**Background**
Our customer supplies equipment sets to a large maker of home swimming pools, which renegotiates every price once a year. It needs a suction pool floor cleaner: one that runs off the pool's own pump, wanders over the floor by itself and sends what it picks up to the pool's filter. Families buy these sets, so the cleaner should carry an animal character.

**Goals**
- Travel at least 2 m a minute on a level floor.
- Change heading at least every 30 s, without settling into a repeated route.
- Pass leaves, sand and grit up to 8 mm.
- Yield at steps and corners, and come to rest on its foot when the pump stops.
- Let the owner clear a blockage with household tools.

**Constraints**
- Supply: about 4.5 m³ of water an hour at 0.2 to 0.3 bar of suction. No electricity in the water.
- Hose: a 32 mm push-on cuff that needs 38 mm of length.
- Set up for use: within 850 × 450 × 720 mm, to fit the set's storage locker. At most 2.2 kg dry.
- Lifted out by its hose, full of water: 30 N along the hose.
- Chlorinated water up to 2 m deep, and full sun. It must not mark vinyl liners.
- Duty: 4 hours a day, 150 days a year, two seasons without new wear parts.
- Volume: 30,000 a year. Price ex works: at most EUR 26, with a reduction expected each year.

The maker has a moulding shop with its own toolroom, machining, welding and assembly. Its suppliers cover castings, pressings, sheet metal, extrusions, rubber, springs, fasteners, motors and electronics.

The designer's answer:

**What the water can do**

The pump gives 1.25 litres a second. That flow must move the cleaner, steer it, hold it down and carry dirt. At 2 m a minute and an assumed six beats a second, each beat must gain 5.6 mm.

A turbine driving wheels would have power enough, but the whole dirty flow, with 8 mm grit and leaves, would pass its blades. A fluttering rubber sleeve has one moving part, but its wall flexes at every beat: 1,200 hours at six a second is 26 million. I choose two parallel tubes and a loose wedge that shuts them in turn. Each closure stops a column of water, and the shock nudges the cleaner along. The wedge only rocks.

**Two tubes at 45 degrees**

The momentum stopped is flow times tube length: 1.25 kg/s × 0.323 m = 0.40 N s. The bore does not enter it, so dirt and pressure loss set the bore. At 24 mm the water runs at 2.8 m/s, a dynamic pressure of 3.8 kPa. At 20 mm that would be 7.9 kPa, 40 % of the lowest suction.

Longer tubes would push harder, but 100 mm more adds 71 mm of height and takes 653 mm past the 720 mm limit.

The tubes are extruded PVC, 30 mm outside, sawn to length and cemented. Moulding one would need 3.4 mm of draft on each side at 0.6 degrees.

**A hammer that comes out from below**

The wedge is TPU, 28.8 mm wide, and its flanks reach 58 mm from its pin. It swings 18 degrees between the roof and the back wall of the ABS head. A 6 mm stainless sleeve on a 4 mm pin carries it with 0.6 mm of diametral play, so each flank can lie flat on its seat. Pin and wedge sit in a baffle plate that slides out of the head once three screws and the bottom cover are off.

A separate ABS cover, with a dolphin's face and flippers, takes the character off the head's tool.

**Disc and foot on a vinyl floor**

The pleated TPU disc is 400 mm across, within the 450 mm allowed. It turns freely round the bottom cover. When suction draws its rim down, 120 grooves under the pleats still admit water through about 2,300 mm² (19 mm² each). The foot pad, also TPU, has four ways 22 mm wide and 10.4 mm high, 915 mm² in all, so the rim does not starve the foot. Eight ribs under the disc keep the path between them open.

**Staying upright and leaving steps**

Ballast in the foot would use up the 0.3 kg left in the mass limit. I put air high up instead. The ball that joins the tubes has an oval inner wall for the water, and the room round it is sealed: about 84 cm³, or 0.8 N of lift.

A fixed bumper would pass every knock to the body. The polypropylene deflector wheel, 314 mm across, turns 30 degrees each way on the neck before two lugs stop it. It carries a float that lifts about 0.8 N (128 cm³ displaced, less about 43 g) and, opposite, a weight that pulls about 0.5 N. Their couple is 0.8 × 0.160 + 0.47 × 0.137 = 0.19 N m. With the wheel tilted 45 degrees, at most 0.14 N m of it acts round the tubes.

**Steering without a motor**

A free swivel at the hose would leave the route to chance. Equal turns left and right would bring back the same two headings. I want unequal turns.

A side stream of pool water enters through a 0.1 mm mesh and a 2.8 × 4.6 mm nozzle, and drives a water wheel. At 0.2 bar the jet runs at 6.3 m/s. With a flow coefficient of 0.75 it takes 5 % of the flow and gives 0.061 kg/s × 6.3 m/s × 12.9 mm = 5 mN m at stall. The gears stand in this clean water at pool pressure, so their box needs no seal.

Four stages of 40:12 and one of 60:12 reduce the speed 617 times. At an assumed 1,500 rpm of the wheel, the program gear turns once in 25 s. Its hub has four outward teeth and its rim six inward ones, which turn an eight-tooth gear one way and then the other. Through a 20:46 bevel pair the hose port turns 78 degrees, rests, and turns 117 degrees back. The difference of 39 degrees shifts the pattern every cycle. In the rests, long teeth lie against locking arcs, so that the hose cannot upset the timing.

The port slips in its ring gear at about 0.3 N m, which protects the train. At 0.3 N m the program gear needs 0.3 × 20/46 × 26/8 = 0.42 N m without friction, and the wheel offers 3.1 N m at stall. Friction takes much of that: I estimate 1.6 N m left against up to 1.4 needed. This must be tested; if the train stalls, the port's detent fingers must be thinned to slip sooner.

**Materials and tools for 30,000 a year**

Apart from the sawn tubes and the slug in the weight, every piece we make is injection moulded in its colour; nothing is painted. ABS serves where pieces are cemented, welded or screwed, acetal for gears, and HDPE for bushes that run in water. What the sun reaches is in UV-stabilised, chlorine-resistant grades. The screws and the pins of valve and gears are bought in 316 stainless.

To hold the price, the four reduction gears are copies from one mould, all 14 screws share one 2.9 mm thread, and the neck snaps into the ball without fasteners.

**Assembly and service**

The baffle plate with its wedge goes into the head. Dolphin cover, disc, bottom cover and pad follow, then tubes and ball. The steering unit is built on its base: port, gear frame, gears in time, cover, strainer and neck. Last, the neck goes through the deflector wheel and snaps into the ball for good. The wheel therefore cannot be replaced, which I accept for the price.

Three screws open the valve, one the strainer and four the gearbox. There are no cables; the only hose is the pool's.

**Check against the brief**

- Travel: to be tested. I estimate 1.3 to 2.6 m a minute, so 2 m is not assured. If it falls short, the tubes must grow, by 90 mm at most under the height limit. That stops 28 % more momentum at each beat; if travel grows in step, it is enough only from about 1.6 m a minute, and below that the valve must be reworked too.
- Heading: to be tested; two turns in a 25 s cycle by calculation. That the route does not repeat isn't shown either, and needs a long run in a pool.
- Dirt: to be tested. The foot's ways are 10.4 mm high, but the rim must flex over an 8 mm stone.
- Steps, and rest on the foot: to be tested. Dry, the cleaner lies on its deflector wheel.
- Blockage: met at the valve, behind three cross-recess screws. The tubes and ball are cemented, so a jam there must be flushed or pushed out from the ends; to be tested.
- Supply: no electricity, met; flow and suction losses to be tested.
- Cuff: met in size. The cone grows from 30 to 32.7 mm over 38 mm; its grip is to be tested.
- Size: met only in the working pose, 765 × 400 × 653 mm. Dry, the cleaner does not hold that pose by itself and is about 980 mm long when it lies down, 130 mm too long for the locker. Before release we must add a loose prop that keeps the cleaner in its working pose in storage; this adds to the price. The model still lacks this prop.
- Mass: 1.9 kg by estimate, within 2.2 kg; the prop must fit into the 0.3 kg left.
- Lift: to be tested. At 30 N the neck's catches bear about 1.3 MPa (15 N on 14 × 0.8 mm each), but cement joints and cuff need a pull test.
- Depth, chlorine and sun: to be tested; every ball is leak-tested after welding.
- Vinyl: only TPU stands on the floor. The deflector wheel and weight can touch walls, so marking is to be tested.
- Two seasons: to be tested, the wedge first.
- Character: met by the dolphin cover.
- Volume and price: not costed. The price with the prop, against EUR 26, and a source for the yearly reduction must be worked out before release. Moulded-in colour, shared gears and screws, sawn tubes and snap joints serve them.

Two weak spots remain. A sideways wrench of 7 N m on the hose cone would load each rear cover screw with an estimated 270 N; the hold of their threads in the ABS must be calculated and pull-tested, and the screws enlarged if it is too low. And if the cleaner is lifted out with the pump running, the strainer draws air, so a warning to stop the pump first must go on the cleaner and into its instructions.

design.py (build123d, millimetres) builds the pieces and their assembly, and ends with product, the parts list, where each made piece names the folder of its shop programs. Its other words: bodies: what moves as one, the first standing still; joins: how the copies of a body hold; joints: a tree, each at 0 in the pose drawn; stops: copies that meet at the end of a range; couples: gears, screws, belts and cables; followers: pushed along until they touch; order: each copy with the way it comes from, and how far; show: about six seconds of the product at work; stands: false if it is held, hung or bolted down; pushed: stays until it is moved on; yearly: how many are made in a year; spec: the ratings, loads, sizes and flows of such a product. Part 1 of 2:

FILE: design.py
"""Twin-tube suction pool cleaner with a hammer valve, a deflector wheel and a water-driven steering unit."""
import functools
import math

from build123d import *


DRAFT = 0.6  # degrees, on the deep faces of the mouldings
LEAN, AXIS_Z = 45, 23  # the tubes' centre line: its angle, and its height over the disc's centre
SCREW_D, PILOT_D, CLEAR_D, BOSS_D = 2.9, 2.3, 3.2, 6.4  # thread-forming screws
PIN_D, PIN_SEAT, PIN_BORE = 3, 3.02, 3.2  # ISO 2338 gear pins, trapped between frame and cover: size, seat and running bore
PRESS = 0.08  # interference of the pressed hubs and of the port's liner
VESTIGE = 0.6  # room for what is left of a gate
RIDGE = 0.4  # energy directors of the ultrasonic welds: the halves are drawn standing on them, before they melt

# Disc and foot; heights are from the underside of the skirt
SOLE = 12  # the pad stands that far below it; the skirt is drawn as moulded, and at work suction draws its rim down
DISC_R, DISC_T, SKIRT_T = 200, 4.5, 3.2
PLEATS, PLEAT_R, PLEAT_RAMP, PLEAT_WALL = 120, 127, 16, 1.3
PLEAT_H0, PLEAT_H1, PLEAT_ROOT, PLEAT_CREST = 7, 10.5, 5.4, 2.9  # height after the ramp and at the rim; widths
RELIEF_D, RELIEF_R, RELIEF_AT = 11, 87, 47  # three relief holes, the one behind the head
SKIDS, SKID_R, SKID_W, SKID_H, SKID_AT = 8, 152, 2.2, 3.5, 10.5  # ribs under the disc, between the pleats' grooves
PAD_R, PAD_WEB, PAD_WALL, MOUTH_R = 56.3, 2, 2.6, 44.4  # foot pad
INLETS, INLET_W = 4, 22  # ways between its shoes, 10.4 high and 915 mm2 in all
JOURNAL_R, JOURNAL_Z, LEDGE_R, DISC_PLAY = 47, 3.5, 52, 0.2  # the disc turns round the bottom cover, and lies on its ledge
TONGUE_R, TONGUE_Z, TONGUE_T = 54, 0.4, 1.6  # the pad grips this rim of the bottom cover
FOOT_SCREWS, DOLPHIN_SCREWS = [(-40, 0), (26, 31), (26, -31)], [(16, 37), (16, -37)]
THROAT_L, THROAT_W = 58, 30

# Head, in the tubes' frame: X toward the upper tube, Z along the tubes
HEAD_WALL = 3
FLANGE_R, FLANGE_Z, FLANGE_T, FLANGE_EDGE = 56, 6.5, 3, 1
CHEEK_Y, CHEEK_LEAN = 29, 0.1  # half width on the flange, and what it loses a mm of height
PIVOT_X, PIVOT_Z, APEX_R = 0.5, 79, 6  # valve pin
UPPER_SEAT, LOWER_SEAT = 27, 20  # angles of the chamber's roof and back to the tubes
FRONT_X = 36.5  # front wall under the dolphin cover
SOCKET_TOP, SOCKET_DEPTH, SOCKET_R = 118, 22, 17.7
TOE_BLEND, TOE_Z = 4, 58  # the upper socket's toe flows into the roof; above it they meet in a crease
DUCT_FLOORS = {1: 35, -1: 32}  # where the upper and the lower duct end
FINS = [(38, 82, 25), (27, 70, 26), (17, 58, 27)]  # height, reach behind the disc's axis, half width
GILLS = [96, 103, 110, 116.8]
CREASE = [(-27, 17), (-15, 34), (2, 46)]  # from the side
VALVE_PIN, VALVE_PIN_L, VALVE_SEAT = 4, 35, 3.97
SPACER_D, SPACER_BORE, SPACER_L = 6, 4.2, 30  # sleeve on the pin: it keeps the cheeks apart and carries the wedge
VALVE_BORE = SPACER_D + 0.6  # loose, so that each flank can lie flat on its seat
NOSE_R, NOSE_L = APEX_R - 0.8, 4  # the wedge's nose stays clear of the seats, and its flanks begin that far on
SWING, WEDGE_L, WEDGE_W, WEDGE_WALL = 18, 58, 28.8, 4.6
BAFFLE_Y, BAFFLE_X, BAFFLE_TOP, BAFFLE_T = 17.2, 10.5, -12, 2.4
NOTCH_W, NOTCH_Z = 3, -53.5  # notch in the mouth of the chamber, for the baffle plate's gate

# Dolphin cover: x, crown height, cheek half width, flipper's height at its root and at its tip, fullness of the brow
DOLPHIN_ROWS = [(-14, 81, 28.8, 26, 9, 0.97), (-1, 75.5, 28.8, 31, 12, 0.97), (12, 69.5, 29, 33, 15, 0.95), (25, 63.5, 29.5, 32, 15.5, 0.82), (38, 55.5, 30.3, 27.5, 12, 0.7),
                (50, 44.5, 31, 18, 0, 0.62), (61, 32, 29.5, 3, -14, 0.56), (71, 17.5, 27, -13, -30, 0.52), (81, -1, 25, -32, -50, 0.5)]
DOLPHIN_WALL, DOLPHIN_Z, FLIPPER_Y = 2.3, 7, 79
FLIPPER_EDGE = [(-3, 31), (5, 41), (24, 56, 14), (31, FLIPPER_Y, 3), (52, FLIPPER_Y + 2)]  # trailing edge and tip, in plan
DOLPHIN_SEAM = [(13, 72), (6, 50), (-3, 37)]  # rear edge, from the side
DOLPHIN_MARKS = [(42, 26.8, 16), (42.5, 24.4, 11), (43, 28.7, 10), (45, 0, 11), (45, 4, 8)]  # beads for eyes and blowhole: x, y, length
MARK_W, MARK_H = 0.7, 0.5

# Tubes, ball, clamp and neck
TUBE_D, TUBE_WALL, TUBE_X, CEMENT = 30, 3, 22.5, 0.1
BALL_Z, BALL_R, BALL_WALL, BALL_BLEND = 467, 47.5, 3.5, 2
JUNCTION_X, JUNCTION_Y, JUNCTION_T, JUNCTION_BLEND = 39, 29.5, 1.6, 0.5  # oval wall in the ball: water runs inside it, and the air sealed round it holds the tubes up
SPOUT_END, SPOUT_R, SPOUT_BEAD = -70, 17, 0.4  # the ball's sockets, from its centre
COLLAR_TOP, COLLAR_R, COLLAR_DEPTH = 49, 20, 26
ARM_W, ARM_L, ARM_TIP, BARB, SLIT = 14, 20, 4, 0.9, 1.2  # the neck's two catches, square behind their lead-in
CLAMP_Z, CLAMP_L, CLAMP_R, CLAMP_REACH, CLAMP_RIBS = 400.2, 19.2, 19.2, 62, (1.4, 9.6, 17.8)
NECK_R, NECK_BORE, NECK_TAIL, NECK_TOP = 17.5, 13, 16, 572
BEADS, BEAD_R, BEAD_T = (542, 549), 19.7, 2.4
CRANK, SPIGOT_L, SPIGOT_R, SPIGOT_BORE = 9, 18, 15, 12.3  # the steering unit stands steeper than the tubes
KEY_W, KEY_H, KEY_L = 4, 1, 7

# Deflector wheel, from the middle of its rim
WHEEL_Z, WHEEL_POSE, RIM_R, RIM_W, RIM_H = 521.5, 5, 155, 4.4, 7.5
SPOKES, SPOKE_W, HUB_R, SLEEVE_R = 8, 3.8, 42, 21
WHEEL_SWING, LUG_ARC, LUG_H = 30, 24, 2.8  # it yields that far each way; then two lugs on the ball let float and weight right the body
DROOP_X, BAR_X = 62, 112  # the float's side dips from here on; cross bar of its fork
FLOAT_X, FLOAT_DROP, FLOAT_R, FLOAT_W, FLOAT_WALL, FLOAT_EDGE = 160.5, 13, 33.5, 42, 2.8, 9
EYE_R, FORK_T = 5, 4.2
AXLE_D, AXLE_END, AXLE_BORE = 5.2, 4, 5.6  # snap pins: shank, split end, and the bores that run on them
EYE_HOLES = {-1: AXLE_D + 0.2, 1: AXLE_END + 0.2}
WEIGHT_X, WEIGHT_L, WEIGHT_HUB = 137, 45, 16  # hub
WEIGHT_LEAN, WEIGHT_SWING, REST_DROP = 14.1, 100.9, 6.5  # from plumb on its rest under the rim; from there to its fork
KNOB_R, KNOB_W, SLUG_D, SLUG_L = 13, 22, 22, 18

# Steering unit: X along its pipe from the neck's shoulder, Z toward the top of the box
PIPE_R, PIPE_END = 17.25, 165.3
BORE_R, BORE_X = 13.7, 131  # the pipe's least bore, where its two cores meet
BOX_X0, BOX_X1, BOX_Y0, BOX_Y1, BOX_Z0, BOX_Z1 = 49, 188, 32.5, 30.5, 63, 54.5  # ends; half widths and heights there
BOX_WALL, BOX_CORNER, BOX_EDGE, BOX_DRAFT, TRAY_T = 2.8, 19, 12, 1.5, 3
DIMPLES, DIMPLE_D, DIMPLE_H = (86, 126), 6, 0.8  # in the roof
BAND_X, BAND_L, BAND_H, BAND_T = 156.5, 29, 9, 0.8  # raised band on each side of the box, across its seam
ARCH_L, ARCH_T = 2.5, 2.5  # lip where the pipe enters the box
STUDS, STUD_L, STUD_W = [(86, 7), (147, 15)], 18, 8  # hollow bosses under the tray: place and depth
CAP_X, CAP_R, CAP_Z = 112, 23, -20  # the round boss under the box
CAP_HUB, CAP_T, CAP_SPOKES, MESH_T = 4, 1.6, 6, 0.2  # it is the strainer through which the water wheel draws clean pool water
VENT_Y, VENT_L, VENT_W = 18.7, 13, 2.4  # slots from the strainer into the box
NOZZLE_Y, NOZZLE_L, NOZZLE_W, NOZZLE_H = 12.9, 19, 2.8, 4.6  # at 20 kPa it passes 5 % of the flow and gives 4.8 mN m at stall
WINDOW_L, WINDOW_W = 12, 10  # from the wheel's chamber into the pipe, its only opening
POST_Y, POST_TOP, POST_D, POST_WELL, SOCKET_H = 22.5, 40.5, 8.4, 6, 1.5  # the cover's bosses enter sockets in these posts
POSTS, FRAME_SCREWS = ([(x, side * POST_Y) for x in places for side in (1, -1)] for places in ((66, 163.5), (86, 152)))
DOWELS, DOWEL_D = [(78, POST_Y), (143, POST_Y)], 3  # they find a slot and a hole in the gear frame
DECK_Z, DECK_T = 24.6, 2  # gear frame
PORT_R, PORT_BORE, PORT_BACK, PORT_TIP = 16.8, 13.9, 173.2, 253
BUSH_R, BUSH_L, PORT_PLAY = 18.4, 23, 0.15
LINER_L, LINER_T = 24, 1.2
FINGER_W, FINGER_T, FINGER_L, FINGER_SLIT = 12, 1.8, 19, 1.6  # slip detent: two fingers of the port spring from the ring gear's notches at 0.3 N m
DETENT_H, DETENT_L, DETENT_RAMP, NOTCHES = 0.65, 2.2, 45, 12
CUFF_D, CUFF_GRIP, CUFF_L = 32, 0.7, 38  # cone for a 32 mm (1 1/4 in) pool hose cuff, which it stretches by 0.1 to 0.7
CUFF_TIP, CUFF_LEAD = 30, 10

# Gear train
MODULE, PINION, WHEEL, PROGRAM, SHIFT, BACKLASH = 0.8, 12, 40, 60, 0.3, 0.16
COARSE, COARSE_ANGLE, COARSE_BACKLASH = 1.5, 25, 0.2  # module and pressure angle of the reversing stage
HUB_TEETH, OUTPUT = 10, 8
RIM_TEETH, RIM_ADDENDUM = HUB_TEETH + 2 * OUTPUT, 0.65
HUB_SECTOR, RIM_SECTOR = 4, 6  # teeth left on hub and rim; the sectors lie opposite each other
HUB_LOCK, RIM_LOCK = (9, 95, 110, -1), (19.85, 106, 82, 0.9)  # locking arcs: radius, angle at which its ramp begins and ends, and the ramp's rise
TEETH_H, LOCK_H, PROGRAM_T, PROGRAM_FACE = 4.6, 2.3, 1.6, 4.4  # the program gear's levels: teeth alone, teeth and arcs, web; width of its outer teeth
BEVEL_MODULE, BEVEL_PINION, BEVEL_RING, BEVEL_FACE = 1, 20, 46, 4.5
FACE, STAGE, END_PLAY, GEAR_Z = 3.5, 4, 0.15, DECK_Z + DECK_T + 0.3
PADDLES, PADDLE_R, SCROLL_R, SCROLL_T, TURBINE_Z = 12, 14.6, 15.4, 2, 18.5
WHEEL_BUSH_D, WHEEL_BUSH_L, WHEEL_FLANGE_D, WHEEL_FLANGE_T, WHEEL_FLATS = 5.15, 3.4, 7.6, 1, 6.2  # the water wheel's bearing in the deck; its flange takes the thrust of the suction
WHEEL_BUSH_Z = GEAR_Z - END_PLAY - WHEEL_FLANGE_T
WHEEL_SEAT_D, WHEEL_SEAT_END, WHEEL_GUIDE = 5.3, WHEEL_BUSH_Z - WHEEL_BUSH_L + 0.2, 7.5  # that bush's seat and its lower end; length of the wheel's pin that the cover guides
GEAR_GATE_R = 8  # where the reduction gears are gated, on the web's underside
OUTPUT_X, CENTRES = 160, MODULE * (PINION + WHEEL) / 2
PROGRAM_X, PROGRAM_Z = OUTPUT_X - COARSE * (HUB_TEETH + OUTPUT) / 2, GEAR_Z + 4 * STAGE
TURBINE_X = PROGRAM_X - MODULE * (PINION + PROGRAM) / 2 - 2 * CENTRES
GEAR_X = (TURBINE_X + CENTRES, TURBINE_X + 2 * CENTRES)
SHANK_R, SHANK_END, FLATS_D, FLATS_W, SHROUD_T = 3.5, 19, 6, 4, 1.5  # the output gear's journal, and its end with two flats for the bevel pinion
SHROUD_Z = PROGRAM_Z - 0.4 - SHROUD_T
GEAR_PINS = [(TURBINE_X, TURBINE_Z, 30), (GEAR_X[0], 22.6, 30), (GEAR_X[1], 25.6, 30), (PROGRAM_X, 35, 20)]  # place, foot, length; the first turns with the water wheel

FOOT = Pos(0, 0, SOLE)
BODY = FOOT * Pos(0, 0, AXIS_Z) * Rot(0, -LEAN, 0)
LEVEL = Plane(BODY.inverse() * FOOT)
UNIT = Pos(0, 0, NECK_TOP) * Rot(0, CRANK, 0) * Plane((0, 0, 0), x_dir=(0, 0, 1), z_dir=(1, 0, 0)).location
STEER = BODY * UNIT
RING = BODY * Pos(0, 0, WHEEL_Z) * Rot(0, 0, WHEEL_POSE)


def sin(angle):
    return math.sin(math.radians(angle))


def cos(angle):
    return math.cos(math.radians(angle))


def tan(angle):
    return math.tan(math.radians(angle))


def polar(radius, angle):
    return radius * cos(angle), radius * sin(angle)


def taper(length):
    """What a face of that length leans by its draft."""
    return abs(length) * tan(DRAFT)


def outline(points, plane=Plane.XY):
    """A sketch through corners (x, y), or (x, y, radius) where they are rounded."""
    face = Face(Wire.make_polygon([p[:2] for p in points]))
    for p in points:
        if len(p) > 2 and p[2]:
            face = face.fillet_2d(p[2], [face.vertices().sort_by_distance((*p[:2], 0))[0]])
    return plane * (face if face.normal_at().Z > 0 else -face)


def mirrored(points):
    """Half an outline, completed across its first axis."""
    return [*points, *((p[0], -p[1], *p[2:]) for p in reversed(points) if p[1])]


def turned(points, at=(0, 0, 0)):
    """A body of revolution about Z, from corners (radius, z)."""
    return Pos(*at) * Solid.revolve(outline(points, Plane.XZ), 360, Axis.Z)


def lying(points, arc=360):
    """A body of revolution about X, from corners (x, radius); an arc of 180 is its upper half, -180 its lower."""
    return Solid.revolve(outline([(p[0], math.copysign(p[1], arc), *p[2:]) for p in points]), abs(arc), Axis.X)


def sector(r0, r1, z0, z1, arc, middle):
    """A piece of a ring about Z."""
    return Rot(0, 0, middle - arc / 2) * Solid.revolve(outline([(r0, z0), (r1, z0), (r1, z1), (r0, z1)], Plane.XZ), arc, Axis.Z)


def ridge(radius, way):
    """An energy director on a joint face at z = 0."""
    return turned([(radius - RIDGE, 0), (radius + RIDGE, 0), (radius + 0.05, way * RIDGE), (radius - 0.05, way * RIDGE)])


def boss(at, d, tip, root):
    """A drafted post, or a cored hole: d across at the height tip, and wider toward root."""
    return turned([(0, tip), (d / 2, tip), (d / 2 + taper(root - tip), root), (0, root)], at)


def bore(at, d, z0, z1):
    """A plain cylinder: a short hole or seat without draft."""
    return turned([(0, z0), (d / 2, z0), (d / 2, z1), (0, z1)], at)


def pilot(at, mouth, end):
    """A cored hole for a thread-forming screw."""
    return boss(at, PILOT_D + 0.1 - 2 * taper(end - mouth), end, mouth)


def block(at, length, width, tip, root, corner=1):
    """A drafted pad or pocket: length by width at the height tip, and larger toward root."""
    ends = [outline(mirrored([(length / 2 + s, width / 2 + s, corner + s), (-length / 2 - s, width / 2 + s, corner + s)]), Plane.XY.offset(z)) for z, s in ((tip, 0), (root, taper(root - tip)))]
    return Pos(*at) * Solid.make_loft([e.outer_wire() for e in ends], ruled=True)


def rib(points, thick, plane):
    """A plate with that half outline, thickest at y = 0 and drafted toward both sides."""
    reach = max(p[1] for p in points) + 1
    edge = thick / 2 - taper(reach)
    lens = outline([(0, thick / 2), (reach, edge), (reach, -edge), (0, -thick / 2), (-reach, -edge), (-reach, edge)], Plane.YZ.offset(-300))
    plate = Solid.extrude(outline(mirrored(points), Plane.XY.offset(-thick)), (0, 0, 2 * thick))
    return plane * (plate & Solid.extrude(lens, (600, 0, 0)))


# ---------------------------------------------------------------- disc and foot

def pleat(inset, low):
    """One fold of the skirt along X, or the groove under it."""
    side = outline([(PLEAT_R + inset, low), (DISC_R + inset, low), (DISC_R + inset, PLEAT_H1 - inset), (PLEAT_R + PLEAT_RAMP + inset, PLEAT_H0 - inset)], Plane.XZ.offset(-PLEAT_ROOT))
    section = outline([(inset - PLEAT_ROOT / 2 - 0.2, -1), (PLEAT_ROOT / 2 + 0.2 - inset, -1), (PLEAT_CREST / 2 - 0.75 * inset, PLEAT_H1 + 0.1), (0.75 * inset - PLEAT_CREST / 2, PLEAT_H1 + 0.1)], Plane.YZ)
    return Solid.extrude(side, (0, -2 * PLEAT_ROOT, 0)) & Solid.extrude(section, (DISC_R + 5, 0, 0))


def make_disc():
    lip_low, lip_high, lip_r = JOURNAL_Z + DISC_PLAY, FLANGE_Z - DISC_PLAY, JOURNAL_R + 0.3
    fold, groove = pleat(0, SKIRT_T - 0.2), pleat(PLEAT_WALL, -0.5)
    side = outline([(PAD_R + 3, lip_low + 0.5), (PAD_R + 9, -SKID_H), (SKID_R - 12, -SKID_H), (SKID_R, 0.6), (PLEAT_R - 16, 1.5)], Plane.XZ.offset(-SKID_W))
    skid = Solid.extrude(side, (0, -2 * SKID_W, 0)) & block((DISC_R / 2, 0), DISC_R, SKID_W, -SKID_H - 1, FLANGE_Z, 0.5)
    with BuildPart() as disc:
        add(turned([(lip_r, lip_low), (PAD_R + 1, lip_low), (PLEAT_R - 16, 0), (DISC_R - 0.15, 0), (DISC_R - 0.15, SKIRT_T), (PLEAT_R - 2, SKIRT_T), (PLEAT_R - 16, DISC_T), (FLANGE_R + 4, lip_high), (lip_r, lip_high)]))
        with PolarLocations(RELIEF_R, 3, RELIEF_AT):
            Cylinder(RELIEF_D / 2, 20, mode=Mode.SUBTRACT)
        with PolarLocations(0, PLEATS):
            add(fold)
            add(groove, mode=Mode.SUBTRACT)
        with PolarLocations(0, SKIDS, SKID_AT):  # they keep suction from closing the way from the pleats to the foot
            add(skid)
    return disc.part


def shoe_hollows():
    """The cored rooms in the pad's shoes."""
    groove = turned([(MOUTH_R + PAD_WALL, TONGUE_Z), (MOUTH_R + PAD_WALL + 0.4, PAD_WALL - SOLE, 1), (TONGUE_R - PAD_WALL - 0.2, PAD_WALL - SOLE, 1), (TONGUE_R - PAD_WALL + 0.2, TONGUE_Z)])
    return Compound(groove.cut(*(Rot(0, 0, k * 360 / INLETS) * block((MOUTH_R, 0), MOUTH_R, INLET_W + 2 * PAD_WALL, JOURNAL_Z, -SOLE) for k in range(INLETS))).solids())


def make_foot_pad():
    """Wearing sole, stretched by hand over the bottom cover's tongue. Water and dirt reach the mouth between its hollow shoes."""
    web, lip, top = TONGUE_Z - PAD_WEB, TONGUE_Z + TONGUE_T, JOURNAL_Z - 0.1
    with BuildPart() as pad:
        add(turned([(MOUTH_R, TONGUE_Z), (MOUTH_R + 0.5, -SOLE, 2), (TONGUE_R - 0.3, -SOLE, 3), (TONGUE_R + 0.2, web), (PAD_R - 0.1, web, 1.5), (PAD_R, lip), (PAD_R, top), (LEDGE_R + 0.8, top), (LEDGE_R, top - 0.8), (LEDGE_R, lip), (TONGUE_R, lip), (TONGUE_R, TONGUE_Z)]))
        add(shoe_hollows(), mode=Mode.SUBTRACT)
        with PolarLocations(MOUTH_R, INLETS):
            add(block((0, 0), MOUTH_R, INLET_W, web, -SOLE - 1), mode=Mode.SUBTRACT)
    return pad.part


def make_bottom_cover():
    """Shuts the valve chamber. It is the disc's journal and the ledge that carries it, and its tongue takes the pad."""
    lip = TONGUE_Z + TONGUE_T
    with BuildPart() as cover:
        add(turned([(0, JOURNAL_Z), (MOUTH_R - 0.4, JOURNAL_Z), (MOUTH_R, TONGUE_Z), (TONGUE_R - 0.7, TONGUE_Z), (TONGUE_R, TONGUE_Z + 0.7), (TONGUE_R, lip), (LEDGE_R, lip), (LEDGE_R, JOURNAL_Z),
                    (JOURNAL_R, JOURNAL_Z), (JOURNAL_R, FLANGE_Z - 0.4), (JOURNAL_R - 0.4, FLANGE_Z), (0, FLANGE_Z)]))
        add(block((0, 0), THROAT_L, THROAT_W, FLANGE_Z + 1, 0, 6), mode=Mode.SUBTRACT)
        add([boss(at, CLEAR_D, FLANGE_Z, 0) for at in FOOT_SCREWS], mode=Mode.SUBTRACT)
        add([boss(at, BOSS_D, FLANGE_Z, 0) for at in DOLPHIN_SCREWS], mode=Mode.SUBTRACT)  # room for their heads
    return cover.part


# ---------------------------------------------------------------- head and valve

@functools.cache
def chamber(inset):
    """The wedge-shaped valve chamber, that far inside its skin. Its front runs along the tubes, so that one core draws it"""
    reach, crown, front = APEX_R + HEAD_WALL - inset, 0 if inset else 0.4, FRONT_X - inset
    knee = PIVOT_Z - (front - PIVOT_X - reach / cos(UPPER_SEAT)) / tan(UPPER_SEAT)
    wires = []
    for z, corner in ((PIVOT_Z + reach + 0.4, 4.5), (knee, 9), (-70, 15)):
        x1 = min(PIVOT_X + reach / cos(UPPER_SEAT) + (PIVOT_Z - z) * tan(UPPER_SEAT), front + taper(knee - z))
        x0 = PIVOT_X - reach / cos(LOWER_SEAT) - (PIVOT_Z - z) * tan(LOWER_SEAT)
        y0, y1 = (CHEEK_Y - inset - CHEEK_LEAN * (LEVEL.to_local_coords(Vector(x, 0, z)).Z - FLANGE_Z - FLANGE_T) for x in (x0, x1))
        corners = [(x1, y1, corner - inset), (x0, y0, 4 - inset)]
        wires.append(outline(mirrored([(x1 + crown, 0), *corners, (x0 - crown, 0)] if crown else corners), Plane.XY.offset(z)).outer_wire())
    return Solid.make_loft(wires, ruled=True)


def gate_notch():
    return block((FRONT_X - HEAD_WALL, 0), NOTCH_W, NOTCH_W, NOTCH_Z, NOTCH_Z - 10, 0.5)


def duct(side):
    """Tube socket, and the way from it down to the valve seat."""
    r, seat = TUBE_D / 2 + CEMENT / 2, SOCKET_TOP - SOCKET_DEPTH
    mouth = r + taper(SOCKET_DEPTH)
    return turned([(0, DUCT_FLOORS[side]), (12, DUCT_FLOORS[side], 2), (r - 1.3, seat), (r, seat), (mouth, SOCKET_TOP - 0.6), (mouth + 0.6, SOCKET_TOP), (mouth + 0.6, SOCKET_TOP + 1), (0, SOCKET_TOP + 1)], (side * TUBE_X, 0))


def flange_top(y):
    return FLANGE_Z + FLANGE_T + 0.2 - taper(y)


def crease():
    """The fine bead that sweeps down each cheek."""
    arc = Edge.make_three_point_arc(*((x, 40, z) for x, z in CREASE))
    band = Face(Wire([arc, Pos(0.8, 0, -0.8) * arc, *(Edge.make_line(arc @ k, arc @ k + Vector(0.8, 0, -0.8)) for k in (0, 1))]))
    y = [CHEEK_Y + 0.35 - CHEEK_LEAN * (z - FLANGE_Z - FLANGE_T) for z in (0, 80)]
    return Solid.extrude(band, (0, -80, 0)) & Solid.extrude(outline([(-y[0], 0), (y[0], 0), (y[1], 80), (-y[1], 80)], Plane.YZ.offset(-50)), (100, 0, 0))


@functools.cache
def moulded_head():
    roof = outline([(0, flange_top(0)), (60, flange_top(60)), (60, 0), (-60, 0), (-60, flange_top(60))], Plane.YZ.offset(-60))
    flange = turned([(0, FLANGE_Z), (FLANGE_R - FLANGE_EDGE, FLANGE_Z), (FLANGE_R, FLANGE_Z + FLANGE_EDGE), (FLANGE_R, FLANGE_Z + 1.8), (FLANGE_R - 2, FLANGE_Z + 2.8), (FLANGE_R - 8, FLANGE_Z + 4), (0, FLANGE_Z + 4)]) & Solid.extrude(roof, (120, 0, 0))
    sockets = [turned([(0, z - 4), (14.7, z - 3, 3), (SOCKET_R, SOCKET_TOP - SOCKET_DEPTH), (SOCKET_R, SOCKET_TOP, 0.8), (0, SOCKET_TOP)], (side * TUBE_X, 0)) for side, z in DUCT_FLOORS.items()]
    fins = [rib([(-15, 0), (-15, half - 1.5), (0.6 - reach, half, 11), (-reach, 0)], 3, LEVEL.offset(z)) for z, reach, half in FINS]
    gills = [rib([(TUBE_X, 0), (TUBE_X - 1, 14.5), (-TUBE_X, SOCKET_R + 0.7, 3), (-TUBE_X - 9, 14), (-TUBE_X - 10, 0)], 2, Plane.XY.offset(z)) for z in GILLS]
    gills.append(rib([(6, 0), (5.5, 18), (-5, 18), (-5.5, 0)], 1.6, Plane.XY.offset(PIVOT_Z + APEX_R + HEAD_WALL)))
    stay = rib([(38.5, 0), (38.9, 21), (62, 21, 4), (72, 0)], 2.2, Plane((-33, 0, 0), x_dir=(0, 0, 1), z_dir=(-1, 0, 0)))
    with BuildPart() as head:
        add(chamber(0))
        split(bisect_by=LEVEL.offset(FLANGE_Z))
        add(sockets[0])
        fillet(head.edges(Select.NEW), TOE_BLEND)
        split(bisect_by=Plane.XY.offset(TOE_Z), keep=Keep.BOTTOM)
        add([part.split(Plane.XY.offset(TOE_Z)) for part in (chamber(0), sockets[0])])
        add([LEVEL * flange, sockets[1], *fins, *gills, stay])
        add(LEVEL * crease())
        with Locations((0, 0, (PIVOT_Z + GILLS[-1]) / 2)):  # web between the sockets
            Box(TUBE_X, 2.4, GILLS[-1] - PIVOT_Z)
        add(LEVEL * block((FOOT_SCREWS[0][0] + 4, 0), 14, 5.8, 25, FLANGE_Z + 1, 2.6))  # bosses of the foot screws
        add([LEVEL * (Rot(90, 0, 0) * block((x, 15.5), 5.4, 16, -1.1 * y, -0.7 * y, 2)) for x, y in FOOT_SCREWS[1:]])
        add([chamber(HEAD_WALL), gate_notch(), duct(1), duct(-1)], mode=Mode.SUBTRACT)
        add([block((PIVOT_X, side * (VALVE_PIN_L / 2 + 1.6)), 4, 2.6, PIVOT_Z - 2.5, PIVOT_Z + APEX_R + 1, 0.6) for side in (1, -1)])  # pads that trap the valve pin
    return head.part


HEAD_HOLES = [*((at, PILOT_D, 14.5) for at in FOOT_SCREWS), *((at, CLEAR_D, 5) for at in DOLPHIN_SCREWS)]  # place, size, depth


def make_head():
    with BuildPart() as head:
        add(moulded_head())
        for at, d, depth in HEAD_HOLES:  # drilled, as they lie aslant to the slides
            add(LEVEL * turned([(0, FLANGE_Z - 1), (d / 2, FLANGE_Z - 1), (d / 2, FLANGE_Z + depth - 0.3 * d), (0, FLANGE_Z + depth)], at), mode=Mode.SUBTRACT)
    return head.part


def dolphin_section(x, crown, cheek, root, tip, full):
    """Points across the cover, from one flipper's tip over the brow to the other's."""
    waist = root + 9
    brow = Edge.make_bezier((x, 0, crown), (x, full * cheek * 0.9, crown), (x, cheek - 0.13 * full * (crown - waist), waist + full * (crown - waist)), (x, cheek, waist))
    flipper = Edge.make_bezier((x, cheek, waist), (x, cheek + 1.7, root - 4), (x, cheek + 18, root - 1), (x, FLIPPER_Y + 8, tip))
    half = [brow.position_at(k / 10) for k in range(10)] + [flipper.position_at(k) for k in (0, 0.06, 0.12, 0.19, 0.28, 0.4, 0.57, 0.78, 1)]
    return [Vector(p.X, -p.Y, p.Z) for p in half[:0:-1]] + half


@functools.cache
def dolphin(inset):
    """The cover's body, that far inside its skin, and carried on down through the floor."""
    grid, wires = [dolphin_section(*row) for row in DOLPHIN_ROWS], []
    for i, row in enumerate(grid):
        before, after, points = grid[max(i - 1, 0)], grid[min(i + 1, len(grid) - 1)], []
        for j, p in enumerate(row):
            along, ahead = (row[min(j + 1, len(row) - 1)] - row[max(j - 1, 0)]).normalized(), after[j] - before[j]
            inward = Vector(0, along.Z, -along.Y)
            points.append(p + inward * inset * math.hypot(1, ahead.dot(inward) / ahead.X))
        feet = [Vector(p.X, p.Y, -60 - inset) for p in (points[-1], points[0])]
        wires.append(Wire([Edge.make_spline(points, parameters=list(range(len(points)))), *Wire.make_polygon([points[-1], *feet, points[0]], close=False).edges()]))
    return Solid.make_loft(wires)


def dolphin_plan(low, high):
    return Solid.extrude(outline(mirrored([(80, 0), (80, FLIPPER_EDGE[-1][1]), *FLIPPER_EDGE[::-1]]), Plane.XY.offset(low)), (0, 0, high - low))


def make_dolphin_cover():
    """Face and flippers, open behind and below so that they drain."""
    seam = Edge.make_three_point_arc(*((x, -40, z) for x, z in DOLPHIN_SEAM))
    behind = Face(Wire([seam, *Wire.make_polygon([seam @ 1, (-20, -40, DOLPHIN_SEAM[-1][1] - 8), (-20, -40, 90), (DOLPHIN_SEAM[0][0] + 3, -40, 90), seam @ 0], close=False).edges()]))
    posts = [boss(at, BOSS_D, flange_top(abs(at[1]) - BOSS_D / 2), 50) & dolphin(DOLPHIN_WALL / 2) for at in DOLPHIN_SCREWS]
    marks = [block((x, side * y), length, MARK_W, DOLPHIN_ROWS[3][1], DOLPHIN_ROWS[5][3], 0.3) & dolphin(-MARK_H) for x, y, length in DOLPHIN_MARKS for side in ((1, -1) if y else (1,))]
    with BuildPart() as cover:
        add([dolphin(0), *marks])
        add(dolphin_plan(DOLPHIN_Z, 100), mode=Mode.INTERSECT)
        add([dolphin(DOLPHIN_WALL), Solid.extrude(behind, (0, 80, 0))], mode=Mode.SUBTRACT)
        add(posts)
        add([pilot(at, 8, 22) for at in DOLPHIN_SCREWS], mode=Mode.SUBTRACT)
    return cover.part


def throat():
    """The valve's room between the baffle's cheeks, drafted toward the back."""
    y = WEDGE_W / 2 + 0.25
    plan = outline(mirrored([(FRONT_X, y), (-80, y + taper(FRONT_X + 80))]), Plane.XY.offset(-70))
    side = outline([(-90, -60), (BAFFLE_X, -60), (BAFFLE_X, BAFFLE_TOP), (50, BAFFLE_TOP + 1), (50, 90), (-90, 90)], Plane.XZ.offset(-30))
    return Solid.extrude(plan, (0, 0, 170)) & Solid.extrude(side, (0, -60, 0))


def make_baffle_plate():
    """Floor of the chamber, inlet baffle, and two cheeks that carry the valve pin"""
    wall = BAFFLE_X + BAFFLE_T
    cheek = outline([(-50, -40), (wall - 1, -40), (wall - 1, BAFFLE_TOP), (FRONT_X, 32), (FRONT_X, 100), (-50, 100)], Plane.XZ.offset(-BAFFLE_Y))
    floor = outline([(0, FLANGE_Z + 2.8), (40, FLANGE_Z + 2.8 - taper(40)), (40, 0), (-40, 0), (-40, FLANGE_Z + 2.8 - taper(40))], Plane.YZ.offset(-60))
    baffle = outline(mirrored([(wall + taper(BAFFLE_Y), 0), (wall, BAFFLE_Y), (BAFFLE_X, BAFFLE_Y)]), Plane.XY.offset(-40))
    with BuildPart() as plate:
        extrude(cheek, 2 * BAFFLE_Y)
        extrude(baffle, 40 + BAFFLE_TOP)
        add(LEVEL * Solid.extrude(floor, (140, 0, 0)))
        add(chamber(HEAD_WALL + 0.12), mode=Mode.INTERSECT)
        split(bisect_by=LEVEL.offset(FLANGE_Z))
        add(throat(), mode=Mode.SUBTRACT)
        with Locations(Pos(PIVOT_X, 0, PIVOT_Z) * Rot(90, 0, 0)):
            Cylinder(VALVE_SEAT / 2, 60, mode=Mode.SUBTRACT)
    return plate.part


def wedge_face(inset, z):
    """The wedge's section, with its pin at the origin and its base toward +X."""
    half, r, nose = (UPPER_SEAT + LOWER_SEAT - SWING) / 2, APEX_R - inset, NOSE_R - inset
    start, corner = ((along * cos(half) - r * sin(half), along * sin(half) + r * cos(half)) for along in (NOSE_L, WEDGE_L - inset))
    foot = polar(nose, 90 + 2 * half)
    flanks = Wire.make_polygon(mirrored([foot, start, corner, (WEDGE_L + 2 - inset, 3)]), close=False)
    return Pos(0, 0, z) * Wire([*flanks.edges(), Edge.make_three_point_arc((foot[0], -foot[1]), (-nose, 0), foot)])


def make_wedge_valve():
    """The hammer: its flanks shut the two ports in turn"""
    half, side = (UPPER_SEAT + LOWER_SEAT - SWING) / 2, WEDGE_W / 2
    pockets = []
    for z, wall in ((2.2, WEDGE_WALL + 0.3), (side + 1, WEDGE_WALL)):
        corners = [(x, (APEX_R - wall) / cos(half) + x * tan(half), 1.5) for x in (WEDGE_L - 2.6 - wall, 1.2 + wall)]
        pockets.append(outline(mirrored([(WEDGE_L + 1.5 - wall, 0), *corners]), Plane.XY.offset(z)).outer_wire())
    with BuildPart() as wedge:
        add(Solid.make_loft([wedge_face(0, 0), wedge_face(taper(side), side)], ruled=True))
        add(Solid.make_loft(pockets, ruled=True), mode=Mode.SUBTRACT)
        add(boss((0, 0), VALVE_BORE, 0, side), mode=Mode.SUBTRACT)
        mirror(about=Plane.XY)
    return wedge.part


# ---------------------------------------------------------------- tubes, ball, clamp and neck

TUBE_Z0, TUBE_Z1 = SOCKET_TOP - SOCKET_DEPTH, BALL_Z + SPOUT_END + SOCKET_DEPTH


def make_tube():
    with BuildPart() as tube:
        with BuildSketch():
            Circle(TUBE_D / 2)
            Circle(TUBE_D / 2 - TUBE_WALL, mode=Mode.SUBTRACT)
        extrude(amount=TUBE_Z1 - TUBE_Z0)
    return tube.part


LIP_H, LIP_R = 2.5, BALL_R - BALL_WALL / 2  # weld step of the ball


def oval(start, end, z):
    """An oval body about Z: so far outside the middle of the junction's wall at the seam, and so far at z."""
    return Solid.make_loft([Wire([Edge.make_ellipse(JUNCTION_X + out, JUNCTION_Y + out, Plane.XY.offset(at))]) for out, at in ((start, 0), (end, z))], ruled=True)


def junction_wall(way):
    """One half's share of the wall between water and air, from the seam to the shell."""
    seam, root = JUNCTION_T / 2, JUNCTION_T / 2 + taper(BALL_R)
    return (oval(seam, root, way * BALL_R) - oval(-seam, -root, way * BALL_R)) & Solid.make_sphere(LIP_R - 1)


def make_lower_ball():
    """Takes both tubes; a splitter keeps one tube's jet out of the other. Rim and junction wall are welded in one shot, and tested for leaks."""
    r, seat = TUBE_D / 2 + CEMENT / 2, SPOUT_END + SOCKET_DEPTH
    mouth, inner = r + taper(SOCKET_DEPTH), BALL_R - BALL_WALL
    spout = [(0, SPOUT_END), (SPOUT_R - 0.3, SPOUT_END), (SPOUT_R + SPOUT_BEAD, SPOUT_END + 1.8), (SPOUT_R + SPOUT_BEAD, SPOUT_END + 2.9), (SPOUT_R, SPOUT_END + 3.15), (SPOUT_R, -22), (0, -22)]
    way = [(0, SPOUT_END), (mouth + 0.4, SPOUT_END), (mouth, SPOUT_END + 0.5), (r, seat), (r - 2, seat), (r - 2, seat + 1.5), (r - 0.6, seat + 2.5), (r - 0.6 + taper(30), -18), (0, -18)]
    splitter = block((0, 0), 1.4, 2 * BALL_R, -8, -BALL_R, 0.5) & Solid.make_sphere(inner + 1) & oval(0, 0, -BALL_R)
    with BuildPart() as half:
        add(Solid.make_sphere(BALL_R, angle2=0))
        add([turned(spout, (x, 0)) for x in (TUBE_X, -TUBE_X)])
        fillet(half.edges(Select.NEW), BALL_BLEND)
        Sphere(inner, mode=Mode.SUBTRACT)
        add(junction_wall(-1))
        fillet(half.edges(Select.NEW), JUNCTION_BLEND)
        add(splitter)
        fillet(half.edges(Select.NEW), JUNCTION_BLEND)
        add([turned(way, (x, 0)) for x in (TUBE_X, -TUBE_X)], mode=Mode.SUBTRACT)
        add(turned([(inner, 0), (LIP_R, 0), (LIP_R, LIP_H - 0.4), (LIP_R - 0.4, LIP_H), (inner, LIP_H)]))
        add(block((LIP_R, 0), 8, KEY_W + 0.2, 0, 4), mode=Mode.SUBTRACT)  # notch that clocks the upper half
        add([ridge((LIP_R + BALL_R) / 2, 1), oval(RIDGE, 0.05, RIDGE) - oval(-RIDGE, -0.05, RIDGE)])
    return half.part


def make_upper_ball():
    inner, seat = BALL_R - BALL_WALL, COLLAR_TOP - COLLAR_DEPTH
    r = NECK_TAIL + 0.1
    mouth = r + taper(COLLAR_DEPTH)
    with BuildPart() as half:
        add(Solid.make_sphere(BALL_R, angle1=0))
        add(boss((0, 0), 2 * COLLAR_R, COLLAR_TOP, 38))
        fillet(half.edges(Select.NEW), BALL_BLEND)
        Sphere(inner, mode=Mode.SUBTRACT)
        add(bore((0, 0), 2 * LIP_R + 0.1, 0, LIP_H + 0.1), mode=Mode.SUBTRACT)
        add(junction_wall(1))
        fillet(half.edges(Select.NEW), JUNCTION_BLEND)
        add(boss((0, 0), 2 * r + 5, seat, 44))
        add(turned([(0, 0), (r, 0), (r, seat), (mouth, COLLAR_TOP - 0.8), (mouth + 0.4, COLLAR_TOP), (0, COLLAR_TOP)]), mode=Mode.SUBTRACT)
        add(block((NECK_R - KEY_H, 0), 2 * KEY_H + 0.4, KEY_W + 0.2, COLLAR_TOP - KEY_L - 0.5, COLLAR_TOP + 1, 0.3), mode=Mode.SUBTRACT)  # keyway
        add(block((LIP_R - 0.3, 0), 2, KEY_W - 0.2, 0.1, LIP_H + 0.5, 0.3))
        add([sector(NECK_R + 0.25, COLLAR_R - 0.1, COLLAR_TOP, COLLAR_TOP + LUG_H, LUG_ARC, middle) for middle in (90, -90)])
    return half.part


def make_clamp():
    """Ribbed band; it snaps over the beads of the ball's sockets."""
    ribs = [rib([(CLAMP_REACH, 0), (CLAMP_REACH - 0.4, 11, 9), (TUBE_X, CLAMP_R + 0.8, 20), (0, CLAMP_R - 0.5), (-TUBE_X, CLAMP_R + 0.8, 20), (0.4 - CLAMP_REACH, 11, 9), (-CLAMP_REACH, 0)], 2, Plane.XY.offset(z)) for z in CLAMP_RIBS]
    r = SPOUT_R + 0.03
    with BuildPart() as clamp:
        add([bore((x, 0), 2 * CLAMP_R, 0, CLAMP_L) for x in (TUBE_X, -TUBE_X)] + ribs)
        Box(TUBE_X, 2, CLAMP_L, align=(Align.CENTER, Align.CENTER, Align.MIN))
        add([turned([(0, 0), (r, 0), (r + taper(CLAMP_L), CLAMP_L - 0.6), (r + 0.7, CLAMP_L), (0, CLAMP_L)], (x, 0)) for x in (TUBE_X, -TUBE_X)], mode=Mode.SUBTRACT)
    return clamp.part


NECK_SEAT = BALL_Z + RIDGE + COLLAR_TOP
NECK_END = NECK_SEAT - COLLAR_DEPTH - ARM_TIP
NECK_STEP = NECK_TOP + 3  # where its two cores meet


def neck_cores():
    """The bore below and above the crank. Both are drawn along the tubes"""
    return boss((0, 0), 2 * NECK_BORE, NECK_STEP, NECK_END - 1), boss((SPIGOT_L / 2 * sin(CRANK), 0), 2 * SPIGOT_BORE - 0.3, NECK_STEP, NECK_TOP + SPIGOT_L + 4)


def make_neck():
    """It snaps into the ball for good, and traps the deflector wheel."""
    beads = [p for z in BEADS for p in ((NECK_R, z), (BEAD_R, z + 0.1, 0.8), (BEAD_R, z + BEAD_T - 0.1, 0.8), (NECK_R, z + BEAD_T))]
    catch, r = NECK_END + ARM_TIP, NECK_TAIL
    barbs = turned([(r - 1, NECK_END + 0.4), (r - 0.4, NECK_END + 0.4), (r + BARB, catch - 0.9), (r + BARB, catch - 0.2), (r - 1, catch - 0.2)]) & block((0, 0), ARM_W + SLIT, 3 * r, catch + 1, NECK_END)
    with BuildPart() as neck:
        add(turned([(0, NECK_END), (r - 0.7, NECK_END), (r, catch - 1.5), (r, catch), (r + taper(COLLAR_DEPTH), NECK_SEAT), (NECK_R, NECK_SEAT), *beads, (NECK_R + 0.3, NECK_TOP + 5), (0, NECK_TOP + 5)]))
        add(barbs)
        with Locations((0, 0, NECK_END)), GridLocations(ARM_W + SLIT, 0, 2, 1):
            Box(SLIT, 3 * r, 2 * ARM_L, mode=Mode.SUBTRACT)
        add(UNIT * lying([(0, 0), (0, SPIGOT_R + 0.6), (-1, NECK_R + 2), (12, NECK_R + 2), (12, 0)]), mode=Mode.SUBTRACT)
        add(UNIT * lying([(-1, 0), (-1, SPIGOT_R - CEMENT + taper(SPIGOT_L)), (SPIGOT_L - 1, SPIGOT_R - CEMENT), (SPIGOT_L, SPIGOT_R - 0.4), (SPIGOT_L, 0)]))
        with Locations((NECK_R - KEY_H - 0.15, 0, NECK_SEAT - KEY_L / 2)):  # keys to the ball and to the steering unit
            Box(2 * KEY_H, KEY_W, KEY_L)
        with Locations(UNIT * Pos(4, 0, SPIGOT_R)):
            Box(8, KEY_W, 2 * KEY_H)
        add(neck_cores(), mode=Mode.SUBTRACT)
    return neck.part


# ---------------------------------------------------------------- deflector wheel, float and weight

DROOP = FLOAT_DROP / (FLOAT_X - DROOP_X)
FORK_Y, PRONG_Y = FLOAT_W / 2 + 0.4 + FORK_T / 2, WEIGHT_HUB / 2 + 0.3 + FORK_T / 2
FORKS = [(FLOAT_X, FORK_Y, -FLOAT_DROP), (-WEIGHT_X, PRONG_Y, 0)]


def lozenge(width, high, plane):
    """Section of the spokes: widest at the parting, with rounded crests."""
    x, y = width / 2, high / 2
    return outline([(x, 0), (0.78 * x, y, 0.55 * x), (-0.78 * x, y, 0.55 * x), (-x, 0), (-0.78 * x, -y, 0.55 * x), (0.78 * x, -y, 0.55 * x)], plane)


def spoke(a, b, high_a, high_b):
    way = (Vector(*b) - Vector(*a)).normalized()
    return Solid.make_loft([lozenge(SPOKE_W, h, Plane((*p, 0), x_dir=(-way.Y, way.X, 0), z_dir=way)).outer_wire() for p, h in ((a, high_a), (b, high_b))], ruled=True)


def eye(x, y, z, radius):
    """A round end of a fork, across the wheel."""
    t = FORK_T / 2
    return Pos(x, y, z) * Rot(90, 0, 0) * turned([(0, -t), (radius, 0.15 - t, 1), (radius, t - 0.15, 1), (0, t)])


def eye_hole(x, z, side, start, end):
    return Pos(x, 0, z) * Rot(-90 * side, 0, 0) * bore((0, 0), EYE_HOLES[side], start, end)


def make_deflector_wheel():
    gap = math.degrees(math.asin(FORK_Y / RIM_R))
    angles = [(k + 0.5) * 360 / SPOKES for k in range(SPOKES)]
    low, high = NECK_SEAT + 0.3 - WHEEL_Z, BEADS[0] - 0.3 - WHEEL_Z
    r, bar = NECK_R + 0.25, BAR_X * tan(angles[0])
    hub = [(r + taper(low) + 0.4, low), (SLEEVE_R - 0.2, low), (SLEEVE_R, -1.3), (HUB_R - 2.8, -1.3), (HUB_R - 2.5, -8), (HUB_R - 0.3, -8), (HUB_R, 0), (HUB_R - 0.3, 3), (HUB_R - 2.5, 3), (HUB_R - 2.8, 1.3),
           (SLEEVE_R, 1.3), (SLEEVE_R - 0.4, high), (r + taper(high), high), (r, 0), (r + taper(low), low + 0.4)]
    with BuildPart() as flat:
        add(Rot(0, 0, gap) * Solid.revolve(Face(Wire([Edge.make_ellipse(RIM_W / 2, RIM_H / 2, Plane.XZ.shift_origin((RIM_R, 0, 0)))])), 360 - 2 * gap, Axis.Z))
        add([spoke(polar(SLEEVE_R - 1.5, a), polar(RIM_R, a), 8, 4.4) for a in angles])
        add(spoke((BAR_X, -bar), (BAR_X, bar), 5.6, 5.6))
        for side in (1, -1):
            add(spoke((BAR_X, side * FORK_Y), (FLOAT_X - 2, side * FORK_Y), 5, RIM_H + 0.6))
            add(spoke((1.8 - HUB_R, side * PRONG_Y), (3.5 - WEIGHT_X, side * PRONG_Y), 7, 5))
    dipped = flat.part.split(Plane.YZ.offset(DROOP_X)).transform_geometry(Matrix([[1, 0, 0, 0], [0, 1, 0, 0], [-DROOP, 0, 1, DROOP * DROOP_X]]))
    with BuildPart() as wheel:
        add(flat.part)
        split(bisect_by=Plane.YZ.offset(DROOP_X), keep=Keep.BOTTOM)
        add([dipped, turned(hub)])
        add([sector(NECK_R, SLEEVE_R + 1, low, low + LUG_H + 0.2, LUG_ARC + 2 * WHEEL_SWING, middle) for middle in (90, -90)], mode=Mode.SUBTRACT)
        add(block((3 - RIM_R, 0), 4, 6, -REST_DROP, 0, 0.8))
        for x, y, z in FORKS:
            add([eye(x, side * y, z, EYE_R) for side in (1, -1)])
        add([eye_hole(x, z, side, 0, y + FORK_T) for x, y, z in FORKS for side in (1, -1)], mode=Mode.SUBTRACT)
        for side, d in EYE_HOLES.items():  # the rim bars a slide from the weight's eyes: they are cored half from below and half from above
            add([block((-WEIGHT_X, side * (PRONG_Y + out * FORK_T / 2)), d + 0.1, FORK_T, 0, -out * 2 * EYE_R, 0.1) for out in (1, -1)], mode=Mode.SUBTRACT)
    return wheel.part


def snap_pin(half):
    """A headed pin for a fork of that half width; its split end is pinched to draw it."""
    r, end, step = AXLE_END / 2, half + FORK_T / 2 + 0.15, half - FORK_T / 2 - 0.15
    with BuildPart() as pin:
        add(turned([(0, end), (r + 0.5, end), (r + 0.5, end + 0.5), (r - 0.4, end + 2.5), (0, end + 2.5)]))
        with Locations((0, 0, end)):
            Box(2 * AXLE_D, 2.4, 6, mode=Mode.INTERSECT)
        add(turned([(0, -end - 1.4), (2, -end - 1.4), (3.6, -end - 0.6), (3.6, -end), (AXLE_D / 2, -end), (AXLE_D / 2, step - 0.6), (r, step), (r, end), (0, end)]))
        with Locations((0, 0, end)):
            Box(1.5, 2 * AXLE_D, 20, mode=Mode.SUBTRACT)
    return pin.part


def make_float_axle():
    return snap_pin(FORK_Y)


def make_weight_pin():
    return snap_pin(PRONG_Y)


FLOAT_GROOVE, FLOAT_STEP = 1.5, 1.2


def float_half(lip):
    """A cup round a centre tube. The halves meet in a groove, and a lip on one finds a step in the other."""
    top, r, w = FLOAT_W / 2, FLOAT_R - FLOAT_STEP, FLOAT_WALL
    joint = [(r - w, -2), (r - w / 2 - 0.3, -2), (r - w / 2, -1.6), (r - w / 2, 0)] if lip else [(r - w, 2.1), (r - w / 2 + 0.05, 2.1), (r - w / 2 + 0.05, 0)]
    axle = AXLE_BORE / 2
    with BuildPart() as half:
        add(turned([*joint, (r, 0), (r, FLOAT_GROOVE), (FLOAT_R, FLOAT_GROOVE), (FLOAT_R - 0.7, top - 2.2, FLOAT_EDGE), (6, top - 0.3), (5.5, top), (axle, top), (axle + taper(top), 0),
                    (axle + 1.9, 0), (axle + 2.2, top - 0.3 - w, 1), (r - w - 0.4, top - 2.2 - w, FLOAT_EDGE - w - 1)]))
        if lip:  # rim and centre tube are welded in one shot
            add([ridge(r - w / 4, -1), ridge(axle + 1.1, -1)])
    return half.part


def float_room():
    """The float half's inside, out to the middle of its wall."""
    top, r = FLOAT_W / 2, FLOAT_R - FLOAT_STEP - 0.7
    return turned([(0, 0), (r, 0), (r - 0.4, top - 3.5, FLOAT_EDGE - 2), (AXLE_BORE / 2 + 1, top - 1.5), (AXLE_BORE / 2 + 1, FLOAT_GROOVE), (0, FLOAT_GROOVE)])


def make_float_cup():
    return float_half(False)


def make_float_lid():
    return float_half(True)


def make_weight_slug():
    with BuildPart() as slug:
        Cylinder(SLUG_D / 2, SLUG_L)
    return slug.part

def make_weight():
    """Pendulum, moulded round its slug; the pin is at the origin, along Z."""
    w = KNOB_W / 2
    with BuildPart() as weight:
        with BuildSketch():
            add(outline(mirrored([(-11, 3.5, 3), (3, 9.5, 12), (WEIGHT_L - KNOB_R + 3, 3.6)])))
        extrude(amount=2.1, both=True)
        add(turned([(0, -WEIGHT_HUB / 2), (4.6, -WEIGHT_HUB / 2), (4.8, 0), (4.6, WEIGHT_HUB / 2), (0, WEIGHT_HUB / 2)]))
        add(turned([(0, -w - 0.6), (KNOB_R, -w, 4), (KNOB_R + 0.4, 0), (KNOB_R, w, 4), (0, w + 0.6)], (WEIGHT_L, 0)))
        add([boss((0, 0), AXLE_BORE, 0, w), boss((0, 0), AXLE_BORE, 0, -w), bore((WEIGHT_L, 0), SLUG_D, -SLUG_L / 2, SLUG_L / 2)], mode=Mode.SUBTRACT)
        add(bore((WEIGHT_L, 0), 4, -KNOB_W, KNOB_W), mode=Mode.SUBTRACT)  # left by the pins that hold the slug
    return weight.part


# ---------------------------------------------------------------- steering unit: shells

BUSH_X = PORT_BACK + 0.2
COLLAR_END = BUSH_X + BUSH_L + 2.4
WELL_R = BEVEL_MODULE * BEVEL_RING / 2 + 1.4


def box_plan(inset, z):
    return outline(mirrored([(BOX_X1 - inset, BOX_Y1 - inset, BOX_CORNER - inset), (BOX_X0 + inset, BOX_Y0 - inset, BOX_CORNER - inset)]), Plane.XY.offset(z))


def roof(x):
    return BOX_Z0 + (BOX_Z1 - BOX_Z0) * (x - BOX_X0) / (BOX_X1 - BOX_X0)


@functools.cache
def box_body(inset):
    """The rounded box, that far inside its skin."""
    slope = (BOX_Z0 - BOX_Z1) / (BOX_X1 - BOX_X0)
    with BuildPart() as body:
        extrude(box_plan(inset, 0), BOX_Z0 + 5, taper=BOX_DRAFT)
        split(bisect_by=Plane((BOX_X0, 0, BOX_Z0 - inset), z_dir=(slope, 0, 1)), keep=Keep.BOTTOM)
        fillet(body.faces().sort_by(Axis.Z)[-1].edges(), BOX_EDGE - inset)
    return body.part


def collar(arc):
    return lying([(BUSH_X + 3 if arc < 0 else BOX_X1 - 3, 0), (BUSH_X + 3 if arc < 0 else BOX_X1 - 3, BUSH_R + 2.6), (COLLAR_END - 0.2, BUSH_R + 2, 1.5), (COLLAR_END, 0)], arc)


def bush_seat():
    end = BUSH_X + BUSH_L
    return lying([(BUSH_X, 0), (BUSH_X, BUSH_R), (end, BUSH_R - taper(BUSH_L)), (end + 0.05, PORT_R + 0.3), (COLLAR_END + 1, PORT_R + 0.3), (COLLAR_END + 1, 0)])


def pipe_cores():
    """The main passage, clear from end to end, with the socket for the neck."""
    wide = BORE_R + taper(BORE_X - SPIGOT_L)
    inlet = lying([(-1, 0), (-1, SPIGOT_R + 0.5), (0, SPIGOT_R + 0.5), (0.6, SPIGOT_R + 0.12), (SPIGOT_L + 1, SPIGOT_R - 0.06), (SPIGOT_L + 1, wide), (BORE_X, BORE_R), (BORE_X, 0)])
    outlet = lying([(BORE_X, 0), (BORE_X, BORE_R), (PIPE_END + 1, BORE_R + taper(PIPE_END - BORE_X)), (PIPE_END + 1, 0)])
    return inlet.fuse(Pos(4, 0, SPIGOT_R) * Solid.make_box(10, KEY_W + 0.2, 2 * KEY_H + 0.3, Plane((-5, -KEY_W / 2 - 0.1, -KEY_H - 0.15)))), outlet


def band(height):
    """The raised band's share of the cover, or of the tray."""
    return extrude(box_plan(-BAND_T, 0), height, taper=BOX_DRAFT, mode=Mode.PRIVATE) & block((BAND_X, 0), BAND_L, 3 * BOX_Y0, 2 * height, 0)


def scroll():
    """The water wheel's chamber on top of the pipe, with its nozzle; the gear frame's deck is the lid of both"""
    wall = boss((TURBINE_X, 0), 2 * (SCROLL_R + SCROLL_T), DECK_Z, -1) + block((TURBINE_X - NOZZLE_L + 5.5, NOZZLE_Y), 11, NOZZLE_W + 2, DECK_Z, 0, 0.6)
    nozzle = block((TURBINE_X - NOZZLE_L / 2, NOZZLE_Y), NOZZLE_L + 2, NOZZLE_W, DECK_Z - NOZZLE_H, DECK_Z + 1, 0.3)
    return wall - [boss((TURBINE_X, 0), 2 * (SCROLL_R - taper(DECK_Z)), 0, DECK_Z), nozzle]


def make_steering_base():
    """The main pipe in a tray, with the wheel's chamber, the strainer's boss and the lower half of the port's bearing."""
    well = [(PIPE_END, 0), (PIPE_END, PIPE_R), (PIPE_END + 0.05, BUSH_R + 0.1), (PIPE_END + 1.5, BUSH_R + 0.3), (PIPE_END + 3.75, WELL_R), (BUSH_X + 0.6, WELL_R), (BUSH_X + 0.8, BUSH_R - 1), (BUSH_X + 0.8, 0)]
    strainer, studs = (CAP_X, 0), [((x, side * POST_Y), -depth) for x, depth in STUDS for side in (1, -1)]
    dowel = turned([(0, DECK_Z), (DOWEL_D / 2, DECK_Z), (DOWEL_D / 2, DECK_Z + DECK_T), (DOWEL_D / 2 - 0.6, DECK_Z + DECK_T + 0.8), (0, DECK_Z + DECK_T + 0.8)])
    extras = [band(-TRAY_T), scroll(), boss(strainer, 2 * CAP_R, CAP_Z, -1) - boss(strainer, 2 * CAP_R - 4.4, -TRAY_T, CAP_Z)]
    with BuildPart() as base:
        extrude(box_plan(0, 0), -TRAY_T, taper=BOX_DRAFT)
        chamfer(base.faces().sort_by(Axis.Z)[0].edges(), 1.2)
        extrude(box_plan(BOX_WALL + 0.15, 0) - box_plan(BOX_WALL + 1.7, 0), 2.5)  # lip inside the cover's rim
        add([*extras, lying([(0, 0), (0, PIPE_R), (PIPE_END, PIPE_R), (PIPE_END, 0)]), collar(-180)])
        add(lying([(PIPE_END - 2.8, 0), (PIPE_END - 2.4, BUSH_R), (PIPE_END + 1.4, WELL_R + 2.4, 2), (BUSH_X + 3, WELL_R + 2.4, 2), (BUSH_X + 3.6, 0)], -180))
        add([boss(at, POST_D, POST_TOP + SOCKET_H, -1) for at in POSTS] + [boss(at, BOSS_D, DECK_Z, -1) for at in FRAME_SCREWS] + [block(at, STUD_L, STUD_W, z, -1, 3.8) for at, z in studs])
        add([part for at in DOWELS for part in (boss(at, DOWEL_D + 0.8, DECK_Z, -1), Pos(*at) * dowel)])
        add([boss(strainer, 10, CAP_Z, -BORE_R), boss(strainer, BOSS_D, CAP_Z - CAP_HUB, CAP_Z)])
        add([*pipe_cores(), lying(well), bush_seat(), pilot(strainer, CAP_Z - CAP_HUB, -BORE_R - 1.7)], mode=Mode.SUBTRACT)
        add([block((CAP_X, side * VENT_Y), VENT_L, VENT_W, 1, -TRAY_T - 1, 1.1) for side in (1, -1)], mode=Mode.SUBTRACT)
        add(block((TURBINE_X - 2 - WINDOW_L / 2, 0), WINDOW_L, WINDOW_W, 3, PIPE_R + 1, 2), mode=Mode.SUBTRACT)
        for k, at in enumerate(POSTS):  # two diagonal sockets place the cover; the other two leave it play
            r = POST_WELL / 2 + (0.05 if k in (0, 3) else 0.2)
            socket = turned([(0, POST_TOP), (r, POST_TOP), (r, POST_TOP + SOCKET_H - 0.5), (r + 0.3, POST_TOP + SOCKET_H), (0, POST_TOP + SOCKET_H)], at)
            add([socket, boss(at, POST_WELL, POST_TOP - 2, -WELL_R), bore(at, CLEAR_D, 0, POST_TOP)], mode=Mode.SUBTRACT)
        add([hole for at in FRAME_SCREWS for hole in (pilot(at, DECK_Z, DECK_Z - 13), boss(at, 3, DECK_Z - 15, -TRAY_T - 1))], mode=Mode.SUBTRACT)
        add([block(at, STUD_L - 3.6, STUD_W - 3.6, -TRAY_T, z, 2) for at, z in studs], mode=Mode.SUBTRACT)
    return base.part


PROGRAM_H = TEETH_H + LOCK_H + PROGRAM_T
GEAR_TOPS = [TURBINE_Z + GEAR_PINS[0][2] - WHEEL_GUIDE, GEAR_Z + 4 * STAGE, GEAR_Z + 5 * STAGE, PROGRAM_Z + PROGRAM_H + END_PLAY]  # what the cover leaves free on each pin
